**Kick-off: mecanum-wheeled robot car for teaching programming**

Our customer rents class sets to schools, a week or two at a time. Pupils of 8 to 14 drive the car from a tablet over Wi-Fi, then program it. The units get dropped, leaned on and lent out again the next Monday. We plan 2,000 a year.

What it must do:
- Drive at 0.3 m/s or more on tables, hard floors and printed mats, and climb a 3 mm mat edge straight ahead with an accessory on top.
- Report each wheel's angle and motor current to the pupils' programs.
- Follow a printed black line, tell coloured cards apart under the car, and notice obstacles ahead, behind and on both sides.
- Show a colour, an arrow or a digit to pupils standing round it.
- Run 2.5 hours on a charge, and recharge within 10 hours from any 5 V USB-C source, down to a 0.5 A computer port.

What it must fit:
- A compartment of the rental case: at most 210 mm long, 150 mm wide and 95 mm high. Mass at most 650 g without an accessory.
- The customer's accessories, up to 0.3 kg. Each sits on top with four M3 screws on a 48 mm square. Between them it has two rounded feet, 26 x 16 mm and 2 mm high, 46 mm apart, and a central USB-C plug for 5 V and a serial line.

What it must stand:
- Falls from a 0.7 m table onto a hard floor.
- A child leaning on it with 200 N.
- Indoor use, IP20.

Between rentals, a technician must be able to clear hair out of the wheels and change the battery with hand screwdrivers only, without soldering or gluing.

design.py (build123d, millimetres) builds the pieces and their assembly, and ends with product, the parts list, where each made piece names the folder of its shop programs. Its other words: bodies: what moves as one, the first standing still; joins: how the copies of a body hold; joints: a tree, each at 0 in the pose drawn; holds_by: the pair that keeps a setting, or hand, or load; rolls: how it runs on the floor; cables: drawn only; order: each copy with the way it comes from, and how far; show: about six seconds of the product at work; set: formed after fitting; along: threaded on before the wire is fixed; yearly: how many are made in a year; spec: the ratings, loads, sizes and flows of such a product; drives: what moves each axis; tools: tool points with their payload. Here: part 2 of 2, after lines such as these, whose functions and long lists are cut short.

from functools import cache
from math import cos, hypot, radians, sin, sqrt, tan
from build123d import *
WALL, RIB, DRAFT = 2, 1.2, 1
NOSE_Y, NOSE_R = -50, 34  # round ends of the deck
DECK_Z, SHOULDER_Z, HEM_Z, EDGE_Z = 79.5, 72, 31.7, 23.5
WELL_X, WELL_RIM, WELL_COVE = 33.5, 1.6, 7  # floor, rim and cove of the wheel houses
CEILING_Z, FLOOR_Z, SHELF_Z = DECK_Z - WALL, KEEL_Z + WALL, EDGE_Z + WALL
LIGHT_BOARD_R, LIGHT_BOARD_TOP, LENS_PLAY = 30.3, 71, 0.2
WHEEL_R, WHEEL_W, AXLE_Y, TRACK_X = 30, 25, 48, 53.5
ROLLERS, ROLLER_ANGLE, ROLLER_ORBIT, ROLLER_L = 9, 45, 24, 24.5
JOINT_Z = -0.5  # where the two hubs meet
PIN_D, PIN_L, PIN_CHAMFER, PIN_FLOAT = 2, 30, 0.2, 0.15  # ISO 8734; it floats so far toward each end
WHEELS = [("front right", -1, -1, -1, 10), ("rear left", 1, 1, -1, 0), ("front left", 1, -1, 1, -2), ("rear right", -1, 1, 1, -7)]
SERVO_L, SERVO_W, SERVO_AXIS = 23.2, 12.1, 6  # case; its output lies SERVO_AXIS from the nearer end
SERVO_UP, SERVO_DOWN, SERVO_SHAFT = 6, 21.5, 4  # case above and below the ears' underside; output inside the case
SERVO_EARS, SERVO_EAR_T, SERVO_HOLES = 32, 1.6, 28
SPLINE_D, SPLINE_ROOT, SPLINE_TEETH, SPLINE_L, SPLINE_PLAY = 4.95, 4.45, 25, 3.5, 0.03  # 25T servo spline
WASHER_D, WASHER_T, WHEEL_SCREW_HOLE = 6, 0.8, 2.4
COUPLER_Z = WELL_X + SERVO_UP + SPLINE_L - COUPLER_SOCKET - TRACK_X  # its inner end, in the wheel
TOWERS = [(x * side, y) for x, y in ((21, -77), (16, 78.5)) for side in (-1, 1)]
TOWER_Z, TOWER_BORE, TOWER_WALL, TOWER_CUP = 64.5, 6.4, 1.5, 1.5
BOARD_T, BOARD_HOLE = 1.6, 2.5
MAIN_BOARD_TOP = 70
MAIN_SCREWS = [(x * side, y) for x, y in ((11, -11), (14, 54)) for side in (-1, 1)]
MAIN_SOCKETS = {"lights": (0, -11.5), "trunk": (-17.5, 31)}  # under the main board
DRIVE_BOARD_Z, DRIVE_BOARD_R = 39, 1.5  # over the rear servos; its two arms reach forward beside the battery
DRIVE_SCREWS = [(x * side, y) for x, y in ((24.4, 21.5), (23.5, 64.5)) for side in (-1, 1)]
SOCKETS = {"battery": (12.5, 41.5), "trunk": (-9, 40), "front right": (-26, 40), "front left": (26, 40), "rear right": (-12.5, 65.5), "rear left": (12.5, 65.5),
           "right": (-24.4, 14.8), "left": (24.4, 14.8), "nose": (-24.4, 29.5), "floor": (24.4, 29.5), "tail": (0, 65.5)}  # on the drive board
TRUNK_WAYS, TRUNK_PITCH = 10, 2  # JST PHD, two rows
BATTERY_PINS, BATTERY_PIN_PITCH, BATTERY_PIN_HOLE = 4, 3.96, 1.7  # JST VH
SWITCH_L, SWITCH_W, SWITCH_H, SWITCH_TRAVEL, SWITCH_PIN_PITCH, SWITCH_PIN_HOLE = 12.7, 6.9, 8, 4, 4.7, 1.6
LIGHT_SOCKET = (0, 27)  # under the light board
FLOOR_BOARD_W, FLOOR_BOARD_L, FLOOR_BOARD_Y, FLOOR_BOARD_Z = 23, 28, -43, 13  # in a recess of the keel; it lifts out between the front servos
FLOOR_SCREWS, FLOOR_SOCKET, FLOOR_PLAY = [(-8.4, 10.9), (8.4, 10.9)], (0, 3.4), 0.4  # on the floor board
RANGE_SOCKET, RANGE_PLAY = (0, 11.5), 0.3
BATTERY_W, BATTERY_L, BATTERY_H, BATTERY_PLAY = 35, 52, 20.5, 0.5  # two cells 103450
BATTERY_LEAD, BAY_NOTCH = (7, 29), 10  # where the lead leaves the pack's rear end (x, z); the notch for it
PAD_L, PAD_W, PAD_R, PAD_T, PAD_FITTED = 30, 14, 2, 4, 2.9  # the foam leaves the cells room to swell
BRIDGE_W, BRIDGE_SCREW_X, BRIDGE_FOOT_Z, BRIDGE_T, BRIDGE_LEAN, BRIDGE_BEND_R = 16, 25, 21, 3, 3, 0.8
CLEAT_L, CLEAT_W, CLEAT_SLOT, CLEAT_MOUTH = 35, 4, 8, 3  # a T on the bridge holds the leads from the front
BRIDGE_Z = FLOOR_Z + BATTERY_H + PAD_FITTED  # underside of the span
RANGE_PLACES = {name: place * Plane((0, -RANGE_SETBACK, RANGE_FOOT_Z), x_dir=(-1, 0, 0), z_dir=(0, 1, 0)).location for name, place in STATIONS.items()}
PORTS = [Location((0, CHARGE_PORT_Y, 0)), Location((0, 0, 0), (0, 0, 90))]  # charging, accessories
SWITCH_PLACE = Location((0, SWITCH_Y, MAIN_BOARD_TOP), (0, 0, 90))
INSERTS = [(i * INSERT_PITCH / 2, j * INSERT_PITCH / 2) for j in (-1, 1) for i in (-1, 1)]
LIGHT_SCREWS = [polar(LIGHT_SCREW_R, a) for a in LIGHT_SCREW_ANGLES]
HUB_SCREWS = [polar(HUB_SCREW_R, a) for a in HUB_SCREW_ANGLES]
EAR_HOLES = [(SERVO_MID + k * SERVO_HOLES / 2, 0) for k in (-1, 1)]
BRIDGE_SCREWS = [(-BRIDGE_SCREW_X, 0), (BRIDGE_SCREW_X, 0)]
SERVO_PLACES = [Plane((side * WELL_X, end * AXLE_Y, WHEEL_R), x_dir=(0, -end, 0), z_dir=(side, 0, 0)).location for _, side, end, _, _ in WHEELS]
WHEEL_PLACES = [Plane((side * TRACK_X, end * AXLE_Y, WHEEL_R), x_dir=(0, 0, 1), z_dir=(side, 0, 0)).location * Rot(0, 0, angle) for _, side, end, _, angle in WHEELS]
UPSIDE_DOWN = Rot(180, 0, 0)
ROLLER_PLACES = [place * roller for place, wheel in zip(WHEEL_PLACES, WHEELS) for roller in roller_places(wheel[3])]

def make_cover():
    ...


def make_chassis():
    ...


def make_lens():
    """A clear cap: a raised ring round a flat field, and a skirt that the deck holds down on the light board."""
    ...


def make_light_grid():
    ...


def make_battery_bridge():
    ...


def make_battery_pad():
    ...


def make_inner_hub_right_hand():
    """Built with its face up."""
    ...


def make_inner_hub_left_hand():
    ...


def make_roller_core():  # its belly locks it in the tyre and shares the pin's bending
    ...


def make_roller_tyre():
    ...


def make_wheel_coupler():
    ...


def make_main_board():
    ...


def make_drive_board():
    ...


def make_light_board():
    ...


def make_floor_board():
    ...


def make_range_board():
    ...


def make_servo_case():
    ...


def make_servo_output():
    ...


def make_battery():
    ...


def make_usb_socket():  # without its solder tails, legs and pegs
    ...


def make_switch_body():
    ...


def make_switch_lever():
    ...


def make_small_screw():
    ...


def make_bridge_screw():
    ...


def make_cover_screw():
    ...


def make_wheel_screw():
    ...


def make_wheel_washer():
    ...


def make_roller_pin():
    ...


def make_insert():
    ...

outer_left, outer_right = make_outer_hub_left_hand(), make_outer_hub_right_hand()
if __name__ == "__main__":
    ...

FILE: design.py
    inner_left, inner_right = make_inner_hub_left_hand(), make_inner_hub_right_hand()
    core, tyre, pin, coupler = make_roller_core(), make_roller_tyre(), make_roller_pin(), make_wheel_coupler()
    case, output, usb, insert, range_board = make_servo_case(), make_servo_output(), make_usb_socket(), make_insert(), make_range_board()
    screw, bridge_screw, cover_screw, wheel_screw, washer = make_small_screw(), make_bridge_screw(), make_cover_screw(), make_wheel_screw(), make_wheel_washer()
    assembly = Compound(children=[
        Location() * make_chassis(),  # Chassis-1
        Location() * make_cover(),  # Cover-1
        Pos(0, NOSE_Y, LIGHT_BOARD_TOP) * make_lens(),  # Lens-1
        Pos(0, NOSE_Y, LIGHT_BOARD_TOP) * make_light_grid(),  # Light grid-1
        Pos(0, NOSE_Y, LIGHT_BOARD_TOP - BOARD_T) * make_light_board(),  # Light board-1
        Pos(0, 0, MAIN_BOARD_TOP - BOARD_T) * make_main_board(),  # Main board-1
        Pos(0, 0, DRIVE_BOARD_Z) * make_drive_board(),  # Drive board-1
        Pos(0, FLOOR_BOARD_Y, FLOOR_BOARD_Z) * make_floor_board(),  # Floor board-1
        *[place * range_board for place in RANGE_PLACES.values()],  # Range board
        *[Pos(0, 0, MAIN_BOARD_TOP) * place * usb for place in PORTS],  # USB-C socket
        SWITCH_PLACE * make_switch_body(),  # Power switch body-1
        SWITCH_PLACE * make_switch_lever(),  # Power switch lever-1
        *[Pos(x, y, DECK_Z) * insert for x, y in INSERTS],  # Accessory insert
        Pos(0, 0, FLOOR_Z) * make_battery(),  # Battery-1
        Pos(0, 0, BRIDGE_Z - PAD_T) * make_battery_pad(),  # Battery pad-1
        Pos(0, 0, BRIDGE_FOOT_Z) * make_battery_bridge(),  # Battery bridge-1
        *[place * case for place in SERVO_PLACES],  # Servo case
        *[place * Pos(0, 0, WELL_X + SERVO_UP - TRACK_X) * output for place in WHEEL_PLACES],  # Servo output
        *[place * Pos(0, 0, COUPLER_Z) * coupler for place in WHEEL_PLACES],  # Wheel coupler
        *[place * outer_left for place in WHEEL_PLACES[:2]],  # Outer hub left hand
        *[place * outer_right for place in WHEEL_PLACES[2:]],  # Outer hub right hand
        *[place * UPSIDE_DOWN * inner_left for place in WHEEL_PLACES[:2]],  # Inner hub left hand
        *[place * UPSIDE_DOWN * inner_right for place in WHEEL_PLACES[2:]],  # Inner hub right hand
        *[place * core for place in ROLLER_PLACES],  # Roller core
        *[place * tyre for place in ROLLER_PLACES],  # Roller tyre
        *[place * pin for place in ROLLER_PLACES],  # Roller pin
        *[place * Pos(0, 0, JOINT_Z + WALL) * washer for place in WHEEL_PLACES],  # Wheel washer
        *[place * Pos(0, 0, JOINT_Z + WALL + WASHER_T) * wheel_screw for place in WHEEL_PLACES],  # Wheel screw, thread lock
        *[place * Pos(x, y, JOINT_Z - WALL) * UPSIDE_DOWN * screw for place in WHEEL_PLACES for x, y in HUB_SCREWS],  # Hub screw
        *[place * Pos(x, y, SERVO_EAR_T) * screw for place in SERVO_PLACES for x, y in EAR_HOLES],  # Servo screw
        *[Pos(x, y, BRIDGE_FOOT_Z + BRIDGE_T) * bridge_screw for x, y in BRIDGE_SCREWS],  # Bridge screw
        *[Pos(x, y, DRIVE_BOARD_Z + BOARD_T) * screw for x, y in DRIVE_SCREWS],  # Drive board screw
        *[Pos(x, FLOOR_BOARD_Y + y, FLOOR_BOARD_Z + BOARD_T) * screw for x, y in FLOOR_SCREWS],  # Floor board screw
        *[Pos(x, NOSE_Y + y, LIGHT_BOARD_TOP - BOARD_T) * UPSIDE_DOWN * screw for x, y in LIGHT_SCREWS],  # Light board screw
        *[Pos(x, y, MAIN_BOARD_TOP - BOARD_T) * UPSIDE_DOWN * screw for x, y in MAIN_SCREWS],  # Main board screw
        *[Pos(x, y, TOWER_Z - WALL) * UPSIDE_DOWN * cover_screw for x, y in TOWERS],  # Cover screw
    ])


# ---------------------------------------------------------------- the product
UP, DOWN, FORE, AFT, RIGHT = [0, 0, 1], [0, 0, -1], [0, -1, 0], [0, 1, 0], [-1, 0, 0]
SERVO = "serial bus servo STS3032, 6 V, 0.44 N m stall, 110 rpm, endless, steel gears, ball bearings, 12-bit magnetic encoder"
SWITCH = "slide switch SPDT, 12.7 x 6.9, 4 mm travel, lever 4"
WHEEL_SCREW = "Wheel screw, thread lock"  # a nylon patch on its tip (DIN 267-28), in the steel output; no liquid, which would crack the hubs
HANDS = ["left hand-1", "left hand-2", "right hand-1", "right hand-2"]


def copies(name, count, group=0):
    return [f"{name}-{group * count + k + 1}" for k in range(count)]


def point(place, *at):
    return list((place * Pos(*at)).position)


def way(place, *along):
    return list((place * Pos(*along)).position - place.position)


def wheel_steps(w):
    """One wheel, built aside on its outer hub: each roller is stood in its pocket with its pin, then the inner hub shuts them all in."""
    inward = way(WHEEL_PLACES[w], *DOWN)
    steps = [{"put": [f"Outer hub {HANDS[w]}"]}]
    for n in range(w * ROLLERS, (w + 1) * ROLLERS):
        along = way(ROLLER_PLACES[n], *DOWN)
        steps += [{"group": f"roller {n + 1}", "steps": [{"put": [f"Roller core-{n + 1}"]}, {"put": [f"Roller tyre-{n + 1}"], "from": along, "travel": ROLLER_L + 5},
                                                         {"put": [f"Roller pin-{n + 1}"], "from": along, "travel": PIN_L + 5}]},
                  {"put": [f"@roller {n + 1}"], "from": along, "travel": PIN_L + 5}]
    return [*steps, {"put": [f"Inner hub {HANDS[w]}"], "from": inward, "travel": 20}, {"put": copies("Hub screw", len(HUB_SCREWS), w), "from": inward, "travel": 25}]


def lead(plug, *stations):
    """The wires of a flat lead, side by side. A station is a point, the lead's heading there, and the step from one wire to the next."""
    d, colours = PLUGS[plug][0], PLUGS[plug][3]
    return [{"d": d, "finish": f"{colour} rubber", "through": [["chassis", list(Vector(at) + Vector(step) * (k - (len(colours) - 1) / 2)), list(Vector(heading).normalized())]
                                                               for at, heading, step in stations]} for k, colour in enumerate(colours)]


def flat(plug, at, heading, across=(1, 0, 0)):
    """A station where the wires lie close."""
    return at, heading, Vector(across).normalized() * (PLUGS[plug][0] + 0.15)


def on_edge(plug, at, heading, across):
    """The station amid a half twist, where the wires spread."""
    return at, heading, Vector(across) * 2 * PLUGS[plug][0]


def plugged(plug, at, out, row=(1, 0, 0)):
    """The two stations at which a lead runs straight into its socket, which faces `out`."""
    _, pitch, height, _ = PLUGS[plug]
    return [(Vector(at) + Vector(out) * far, -Vector(out), Vector(row) * pitch) for far in (height, 0)]


def unplugged(plug, at, out, row=(1, 0, 0)):
    """The same, for a lead that leaves its socket."""
    return [(spot, -heading, step) for spot, heading, step in plugged(plug, at, out, row)[::-1]]


def on_drive_board(socket, dy=0):
    return SOCKETS[socket][0], SOCKETS[socket][1] + dy, DRIVE_BOARD_Z + BOARD_T


def under_main_board(socket, dy=0):
    return MAIN_SOCKETS[socket][0], MAIN_SOCKETS[socket][1] + dy, MAIN_BOARD_TOP - BOARD_T


def cleated(plug, x, row=1):
    """Over the battery's front wall, under the bar of the bridge's cleat, and over its span."""
    low, high = BRIDGE_Z - 1.2, BRIDGE_Z + BRIDGE_T + 1.2
    return [flat(plug, (x, y, z), AFT, (row, 0, 0)) for y, z in ((-BATTERY_L / 2 - 1, low), (-BRIDGE_W / 2 - CLEAT_SLOT - 0.5, low), (-BRIDGE_W / 2, high), (0, high))]


def servo_lead(w):
    """The wires leave all four cases in the same order; the left leads take a half twist, so that black meets ground and white the bus."""
    name, side, end, _, _ = WHEELS[w]
    row = side * end
    start = flat("servo", point(SERVO_PLACES[w], SERVO_L / 2, 0, -SERVO_DOWN), (-side, 0, 0), (0, end, 0))
    twist = lambda at, heading: [on_edge("servo", at, heading, UP)] if side > 0 else []
    if end < 0:
        return lead("servo", start, flat("servo", (side * 5, -33, 33.5), (-side * 0.2, 1, 0.6), (row, row * side * 0.2, 0)), *cleated("servo", side * 4.4, row),
                    *twist((6.5, 13, 44.4), (0.3, 1, 0.2)), flat("servo", (side * 16, 25, 45), (side * 0.4, 1, 0.8), (1, -side * 0.4, 0)), flat("servo", (side * 23, 35, 54), (side * 0.5, 1, 0), (1, -side * 0.5, 0)),
                    *plugged("servo", on_drive_board(name), UP, (0, -side, 0)))
    return lead("servo", start, flat("servo", (side * 6, 44, 30), AFT, (row, 0, 0)), *twist((6.5, 56, 30), AFT), flat("servo", (side * 7, 68, 32), (0, 1, 0.3), RIGHT),
                flat("servo", (side * 8, 73, 44), UP, RIGHT), flat("servo", (side * 10, 69.5, 54), FORE, RIGHT), *plugged("servo", on_drive_board(name), UP, RIGHT))


def side_lead(name, side):
    across = (0, side, 0)
    return lead("range", *unplugged("range", point(RANGE_PLACES[name], *RANGE_SOCKET, 0), (-side, 0, 0), across), flat("range", (side * 24, 1, 45), (-side * 0.2, 0.2, 1), (0.5, side, -0.2 * side)),
                flat("range", (side * 24, 9, 52), AFT, (1, 0, 0)), *plugged("range", on_drive_board(name), UP))


def trunk_row(k):
    """One of the trunk's two rows, k = -1 or 1: a loop of 150 over the battery, which lets the cover lie beside the chassis."""
    (x0, y0), (x1, y1), gap = SOCKETS["trunk"], MAIN_SOCKETS["trunk"], k * 0.7
    return lead("trunk", *unplugged("trunk", on_drive_board("trunk", k * TRUNK_PITCH / 2), UP), flat("trunk", (x0, y0 - 7, 53 + gap), FORE), flat("trunk", (x0, -20, 47 + gap), FORE),
                flat("trunk", ((x0 + x1) / 2 + 3, -26 + gap, 52), UP), flat("trunk", (x1 + 5, -20, 57 - gap), AFT), flat("trunk", (x1, y1 - 7, 56 - gap), AFT),
                *plugged("trunk", under_main_board("trunk", k * TRUNK_PITCH / 2), DOWN))


# wire, pitch of the plug, its height, colours
PLUGS = {"battery": (1.9, BATTERY_PIN_PITCH, 16.5, ["red", "black", "yellow", "white"]), "servo": (1.1, 2, 8, ["white", "red", "black"]),
         "lights": (0.8, 1, 6.3, ["red", "white", "black"]), "range": (0.8, 1, 6.3, ["red", "white", "blue", "yellow", "black"]),
         "floor": (0.8, 1, 6.3, ["black", "white", "yellow", "blue", "grey", "grey", "grey", "red"]),
         "trunk": (1.1, TRUNK_PITCH, 8, ["grey"] * (TRUNK_WAYS - 2) + ["black", "red"])}

product = {
    "name": "Educational robot car with mecanum wheels",
    "yearly": 2000,
    "pieces": {
        "Chassis": {"folder": "chassis", "material": "ABS", "finish": "#8a8e99 plastic"},
        "Cover": {"folder": "cover", "material": "ABS", "finish": "#f6f6f8 plastic"},
        "Lens": {"folder": "lens", "material": "PC", "finish": "clear"},
        "Light grid": {"folder": "light_grid", "material": "ABS", "finish": "#f6f6f8 plastic", "set": True},
        "Battery bridge": {"folder": "battery_bridge", "material": "ABS", "finish": "#8a8e99 plastic"},
        "Battery pad": {"folder": "battery_pad", "material": "foam", "finish": "black foam"},
        "Outer hub left hand": {"folder": "outer_hub_left_hand", "material": "ABS", "finish": "#a3a8b4 plastic"},
        "Outer hub right hand": {"folder": "outer_hub_right_hand", "material": "ABS", "finish": "#a3a8b4 plastic"},
        "Inner hub left hand": {"folder": "inner_hub_left_hand", "material": "ABS", "finish": "#a3a8b4 plastic"},
        "Inner hub right hand": {"folder": "inner_hub_right_hand", "material": "ABS", "finish": "#a3a8b4 plastic"},
        "Roller core": {"folder": "roller_core", "material": "PP", "finish": "black plastic"},
        "Roller tyre": {"folder": "roller_tyre", "material": "TPE", "finish": "black rubber"},
        "Wheel coupler": {"folder": "wheel_coupler", "material": "brass C360", "finish": "brass"},
        "Main board": {"folder": "main_board", "material": "FR4", "finish": "green plastic"},
        "Drive board": {"folder": "drive_board", "material": "FR4", "finish": "green plastic"},
        "Light board": {"folder": "light_board", "material": "FR4", "finish": "white plastic"},
        "Floor board": {"folder": "floor_board", "material": "FR4", "finish": "black plastic"},
        "Range board": {"folder": "range_board", "material": "FR4", "finish": "black plastic"},
        "Servo case": {"bought": SERVO, "material": "aluminium", "finish": "black paint", "grams": 20},
        "Servo output": {"bought": SERVO, "material": "steel", "finish": "steel", "grams": 0.8,
                         "threads": [{"male": False, "d": 2, "pitch": 0.4, "from": [0, 0, SPLINE_L], "to": [0, 0, -2]}]},
        "Battery": {"bought": "lithium polymer pack 2S, 7.4 V 1.8 Ah, with 6 A protection, centre tap and thermistor", "material": "lithium polymer", "finish": "blue plastic", "grams": 74},
        "USB-C socket": {"bought": "USB-C receptacle GCT USB4115-03-C, upright, 9.25 high, 5 V 3 A", "material": "stainless steel", "finish": "blackened steel", "grams": 0.8},
        "Power switch body": {"bought": SWITCH, "material": "zinc steel", "finish": "zinc steel", "grams": 1.5},
        "Power switch lever": {"bought": SWITCH, "material": "pom", "finish": "black plastic", "grams": 0.3},
        "Accessory insert": {"bought": "INSERT M3x4", "finish": "brass"},
        "Roller pin": {"bought": "hardened dowel pin 2 m6 x 30, steel, ISO 8734", "material": "steel", "finish": "steel", "grams": 0.74},
        "Wheel washer": {"bought": "large washer DIN 9021 M2, 6 x 0.8, zinc steel", "material": "zinc steel", "finish": "zinc steel", "grams": 0.15},
        WHEEL_SCREW: {"bought": "ISO7045 M2x16"},
        "Cover screw": {"bought": "TAPPING 2.9x13"},
        "Bridge screw": {"bought": "TAPPING 2.2x9.5"},
        **{f"{name} screw": {"bought": "TAPPING 2.2x8"} for name in ("Hub", "Servo", "Drive board", "Floor board", "Light board", "Main board")},
    },
    "bodies": {
        "chassis": ["Chassis-1"],
        **{f"{wheel[0]} wheel": [f"Outer hub {HANDS[w]}", f"Inner hub {HANDS[w]}", *[f"{name}-{w + 1}" for name in ("Servo output", "Wheel coupler", "Wheel washer", WHEEL_SCREW)],
                                 *copies("Hub screw", len(HUB_SCREWS), w), *copies("Roller pin", ROLLERS, w)] for w, wheel in enumerate(WHEELS)},
        **{f"roller {n + 1}": [f"Roller core-{n + 1}", f"Roller tyre-{n + 1}"] for n in range(len(ROLLER_PLACES))},
        "switch lever": ["Power switch lever-1"],
    },
    "joins": [
        *[[insert, "Cover-1", "press"] for insert in copies("Accessory insert", len(INSERTS))],  # knurled, and pressed in hot
        *[[part, "Main board-1", "solder"] for part in ("USB-C socket-1", "USB-C socket-2", "Power switch body-1")],
        ["Battery pad-1", "Battery bridge-1", "glue"],  # the foam has a self-adhesive back
        *[[f"Roller tyre-{n + 1}", f"Roller core-{n + 1}", "overmould"] for n in range(len(ROLLER_PLACES))],
        *[[f"Wheel coupler-{w + 1}", f"Inner hub {hand}", "press"] for w, hand in enumerate(HANDS)],
        ["Light grid-1", "Light board-1", "stake"],
    ],
    "joints": [
        *[{"name": f"{wheel[0]} wheel", "type": "hinge", "on": "chassis", "moves": f"{wheel[0]} wheel", "at": point(place, 0, 0, 0), "axis": [1, 0, 0]}
          for wheel, place in zip(WHEELS, WHEEL_PLACES)],
        *[{"name": f"roller {n + 1}", "type": "hinge", "on": f"{WHEELS[n // ROLLERS][0]} wheel", "moves": f"roller {n + 1}", "at": point(place, 0, 0, 0), "axis": way(place, *UP)}
          for n, place in enumerate(ROLLER_PLACES)],
        {"name": "power switch", "type": "slide", "on": "chassis", "moves": "switch lever", "at": point(SWITCH_PLACE, 0, 0, SWITCH_H), "axis": [0, 1, 0],
         "range": [0, SWITCH_TRAVEL], "holds_by": ["Power switch body-1", "Power switch lever-1"]},
    ],
    "drives": [{"joint": f"{wheel[0]} wheel", "by": [f"Servo case-{w + 1}", f"Servo output-{w + 1}"], "rated": 0.15, "peak": 0.44, "speed": 660} for w, wheel in enumerate(WHEELS)],
    "rolls": {"along": [0, -1, 0], "wheels": [[f"{wheel[0]} wheel", *copies("Roller tyre", ROLLERS, w)] for w, wheel in enumerate(WHEELS)]},
    "tools": [{"on": "Cover-1", "at": [0, 0, DECK_Z], "payload_kg": 0.3}],
    # The drive board, in the chassis, takes every lead of the chassis; only the trunk (JST PHD, 20 wires) crosses to the main board in the cover.
    # Rails:
    #   battery 7.4 V, 5.5 A at peak; a four-wire lead (plus, minus, centre tap, thermistor) to the drive board, with a 5 A slow fuse behind the pack's own cut-off
    #     a 2 A fuse feeds the trunk; on the main board a BQ25887 charges and balances the pack from the rear USB-C socket (0.5 A from a computer, 1.5 A from an adapter)
    #     the power switch enables the 3.3 V and 5 V rails through a divider that shuts them off under 6.0 V and on again over 6.8 V; the 6 V rails hang on the controller
    #   6 V 3 A, twice (LMR51430, 98% duty, drive board; the controller switches them): each feeds the two servos of one side, of 1.2 A at stall, each with its own
    #     driver and encoder, by a three-wire lead (ground, 6 V, half-duplex bus) behind a 1.1 A resettable fuse. They hold 6 V down to 6.2 V of input at rated torque, and to 6.5 V at stall
    #   5 V 2 A (AP63205, main board), with a resettable fuse at the source of each lead: light board by three wires (5 V, data, ground), dimmed to 0.4 A;
    #     accessory port; floor board by eight wires (5 V, ground, I2C, three line signals, lamp)
    #   3.3 V 2 A (AP63203, main board): ESP32-S3 and inertial sensor; behind a 0.2 A resettable fuse, four range boards by five-wire leads (3.3 V, ground, I2C, shutdown)
    # Leads: red is plus and black ground. Range, floor and light leads (JST SH) join pin 1 to the last pin, so the tail's and the floor's lie in a half twist;
    #   the trunk swaps each odd pin with the next even one
    "cables": [
        *[wire for w in range(len(WHEELS)) for wire in servo_lead(w)],
        *side_lead("right", -1), *side_lead("left", 1),
        *lead("range", *unplugged("range", point(RANGE_PLACES["nose"], *RANGE_SOCKET, 0), AFT), flat("range", (-6, -52, 42), AFT), *cleated("range", -11),
              flat("range", (-17, 17, 45), (-0.5, 1, 0.6), (1, 0.5, 0)), flat("range", (-23, 25.5, 51), AFT), *plugged("range", on_drive_board("nose"), UP)),
        *lead("range", *unplugged("range", point(RANGE_PLACES["tail"], *RANGE_SOCKET, 0), FORE, RIGHT), flat("range", (0, 75, 44), UP, RIGHT),
              on_edge("range", (0, 78, 54), UP, AFT), flat("range", (0, 70, 61), FORE), *plugged("range", on_drive_board("tail"), UP)),
        *lead("floor", *unplugged("floor", (FLOOR_SOCKET[0], FLOOR_BOARD_Y + FLOOR_SOCKET[1], FLOOR_BOARD_Z + BOARD_T), UP), on_edge("floor", (0, -43, 33), (0, -0.3, 1), FORE),
              flat("floor", (3, -47, 45), UP, RIGHT), flat("floor", (6, -41, 51), (0.4, 1, 0), (-1, 0.2, 0)), *cleated("floor", 11, -1),
              flat("floor", (17, 17, 45), (0.5, 1, 0.6), (-1, 0.5, 0)), flat("floor", (23, 25.5, 51), AFT, RIGHT), *plugged("floor", on_drive_board("floor"), UP, RIGHT)),
        *lead("battery", flat("battery", (BATTERY_LEAD[0], BATTERY_L / 2, BATTERY_LEAD[1]), AFT), flat("battery", (BATTERY_LEAD[0], 32, 36), UP),
              flat("battery", (9, 29.5, 56), UP), ((11, 35.5, 63.5), AFT, (3, 0, 0)), *plugged("battery", on_drive_board("battery"), UP)),
        *trunk_row(-1), *trunk_row(1),
        *lead("lights", *unplugged("lights", (LIGHT_SOCKET[0], NOSE_Y + LIGHT_SOCKET[1], LIGHT_BOARD_TOP - BOARD_T), DOWN), flat("lights", (0, -17.2, 54), AFT),
              *plugged("lights", under_main_board("lights"), DOWN)),
    ],
    "order": [
        {"put": ["Chassis-1"]},
        {"put": ["Floor board-1"], "from": UP, "travel": 55},
        {"put": copies("Floor board screw", 2), "from": UP, "travel": 55},
        {"put": copies("Range board", 4), "from": UP, "travel": 45},
        *[step for w, place in enumerate(SERVO_PLACES) for step in (  # each servo is first given its address on a lead of its own: as sold, all answer to the same one
            {"put": [f"Servo case-{w + 1}", f"Servo output-{w + 1}"], "from": way(place, *UP), "travel": 35},
            {"put": copies("Servo screw", 2, w), "from": way(place, *UP), "travel": 20})],
        {"put": ["Battery-1"], "from": UP, "travel": 60},
        {"group": "bridge", "steps": [{"put": ["Battery bridge-1"]}, {"put": ["Battery pad-1"], "from": DOWN, "travel": 25}]},
        {"put": ["@bridge"], "from": UP, "travel": 55},
        {"put": copies("Bridge screw", 2), "from": UP, "travel": 55},
        {"put": ["Drive board-1"], "from": UP, "travel": 40},
        {"put": copies("Drive board screw", 4), "from": UP, "travel": 40},  # then each lead of the chassis is plugged down into it, in the open
        {"group": "display", "steps": [{"put": ["Light board-1"]}, {"put": ["Light grid-1"], "from": UP, "travel": 10}]},
        {"group": "controller", "steps": [{"put": ["Main board-1"]}, {"put": copies("USB-C socket", 2), "from": UP, "travel": 10},
                                          {"put": ["Power switch body-1", "Power switch lever-1"], "from": UP, "travel": 10}]},
        {"group": "top", "steps": [
            {"put": ["Cover-1"]},
            {"put": copies("Accessory insert", 4), "from": UP, "travel": 10},
            {"put": ["Lens-1"], "from": DOWN, "travel": 55},
            {"put": ["@display"], "from": DOWN, "travel": 55},
            {"put": copies("Light board screw", 3), "from": DOWN, "travel": 50},
            {"put": ["@controller"], "from": DOWN, "travel": 55},
            {"put": copies("Main board screw", 4), "from": DOWN, "travel": 50}]},  # then the light lead and the trunk are plugged in, with the top still on its back
        {"put": ["@top"], "from": UP, "travel": 45},  # first the trunk's one plug goes down into the drive board, with the top lying beside the chassis
        {"put": copies("Cover screw", 4), "from": DOWN, "travel": 65},
        *[step for w, place in enumerate(WHEEL_PLACES) for step in (
            {"put": [f"Wheel coupler-{w + 1}"], "from": way(place, *UP), "travel": 10},
            {"group": f"wheel {w + 1}", "steps": wheel_steps(w)},
            {"put": [f"@wheel {w + 1}"], "from": way(place, *UP), "travel": 25},
            {"put": [f"Wheel washer-{w + 1}"], "from": way(place, *UP), "travel": 15},
            {"put": [f"{WHEEL_SCREW}-{w + 1}"], "from": way(place, *UP), "travel": 30})],
    ],
    "show": [
        {"move": {"power switch": SWITCH_TRAVEL}, "seconds": 0.5},
        {"light": True, "seconds": 0.5},
        {"move": {"roll": 300}, "seconds": 2},
        {"move": {"roll": 0}, "seconds": 2},
    ],
    "spec": {"size": [132, 187, 83.5], "grams": 540, "volts": 7.4, "watts": 5, "run_hours": 2.5, "ip": 20},
}
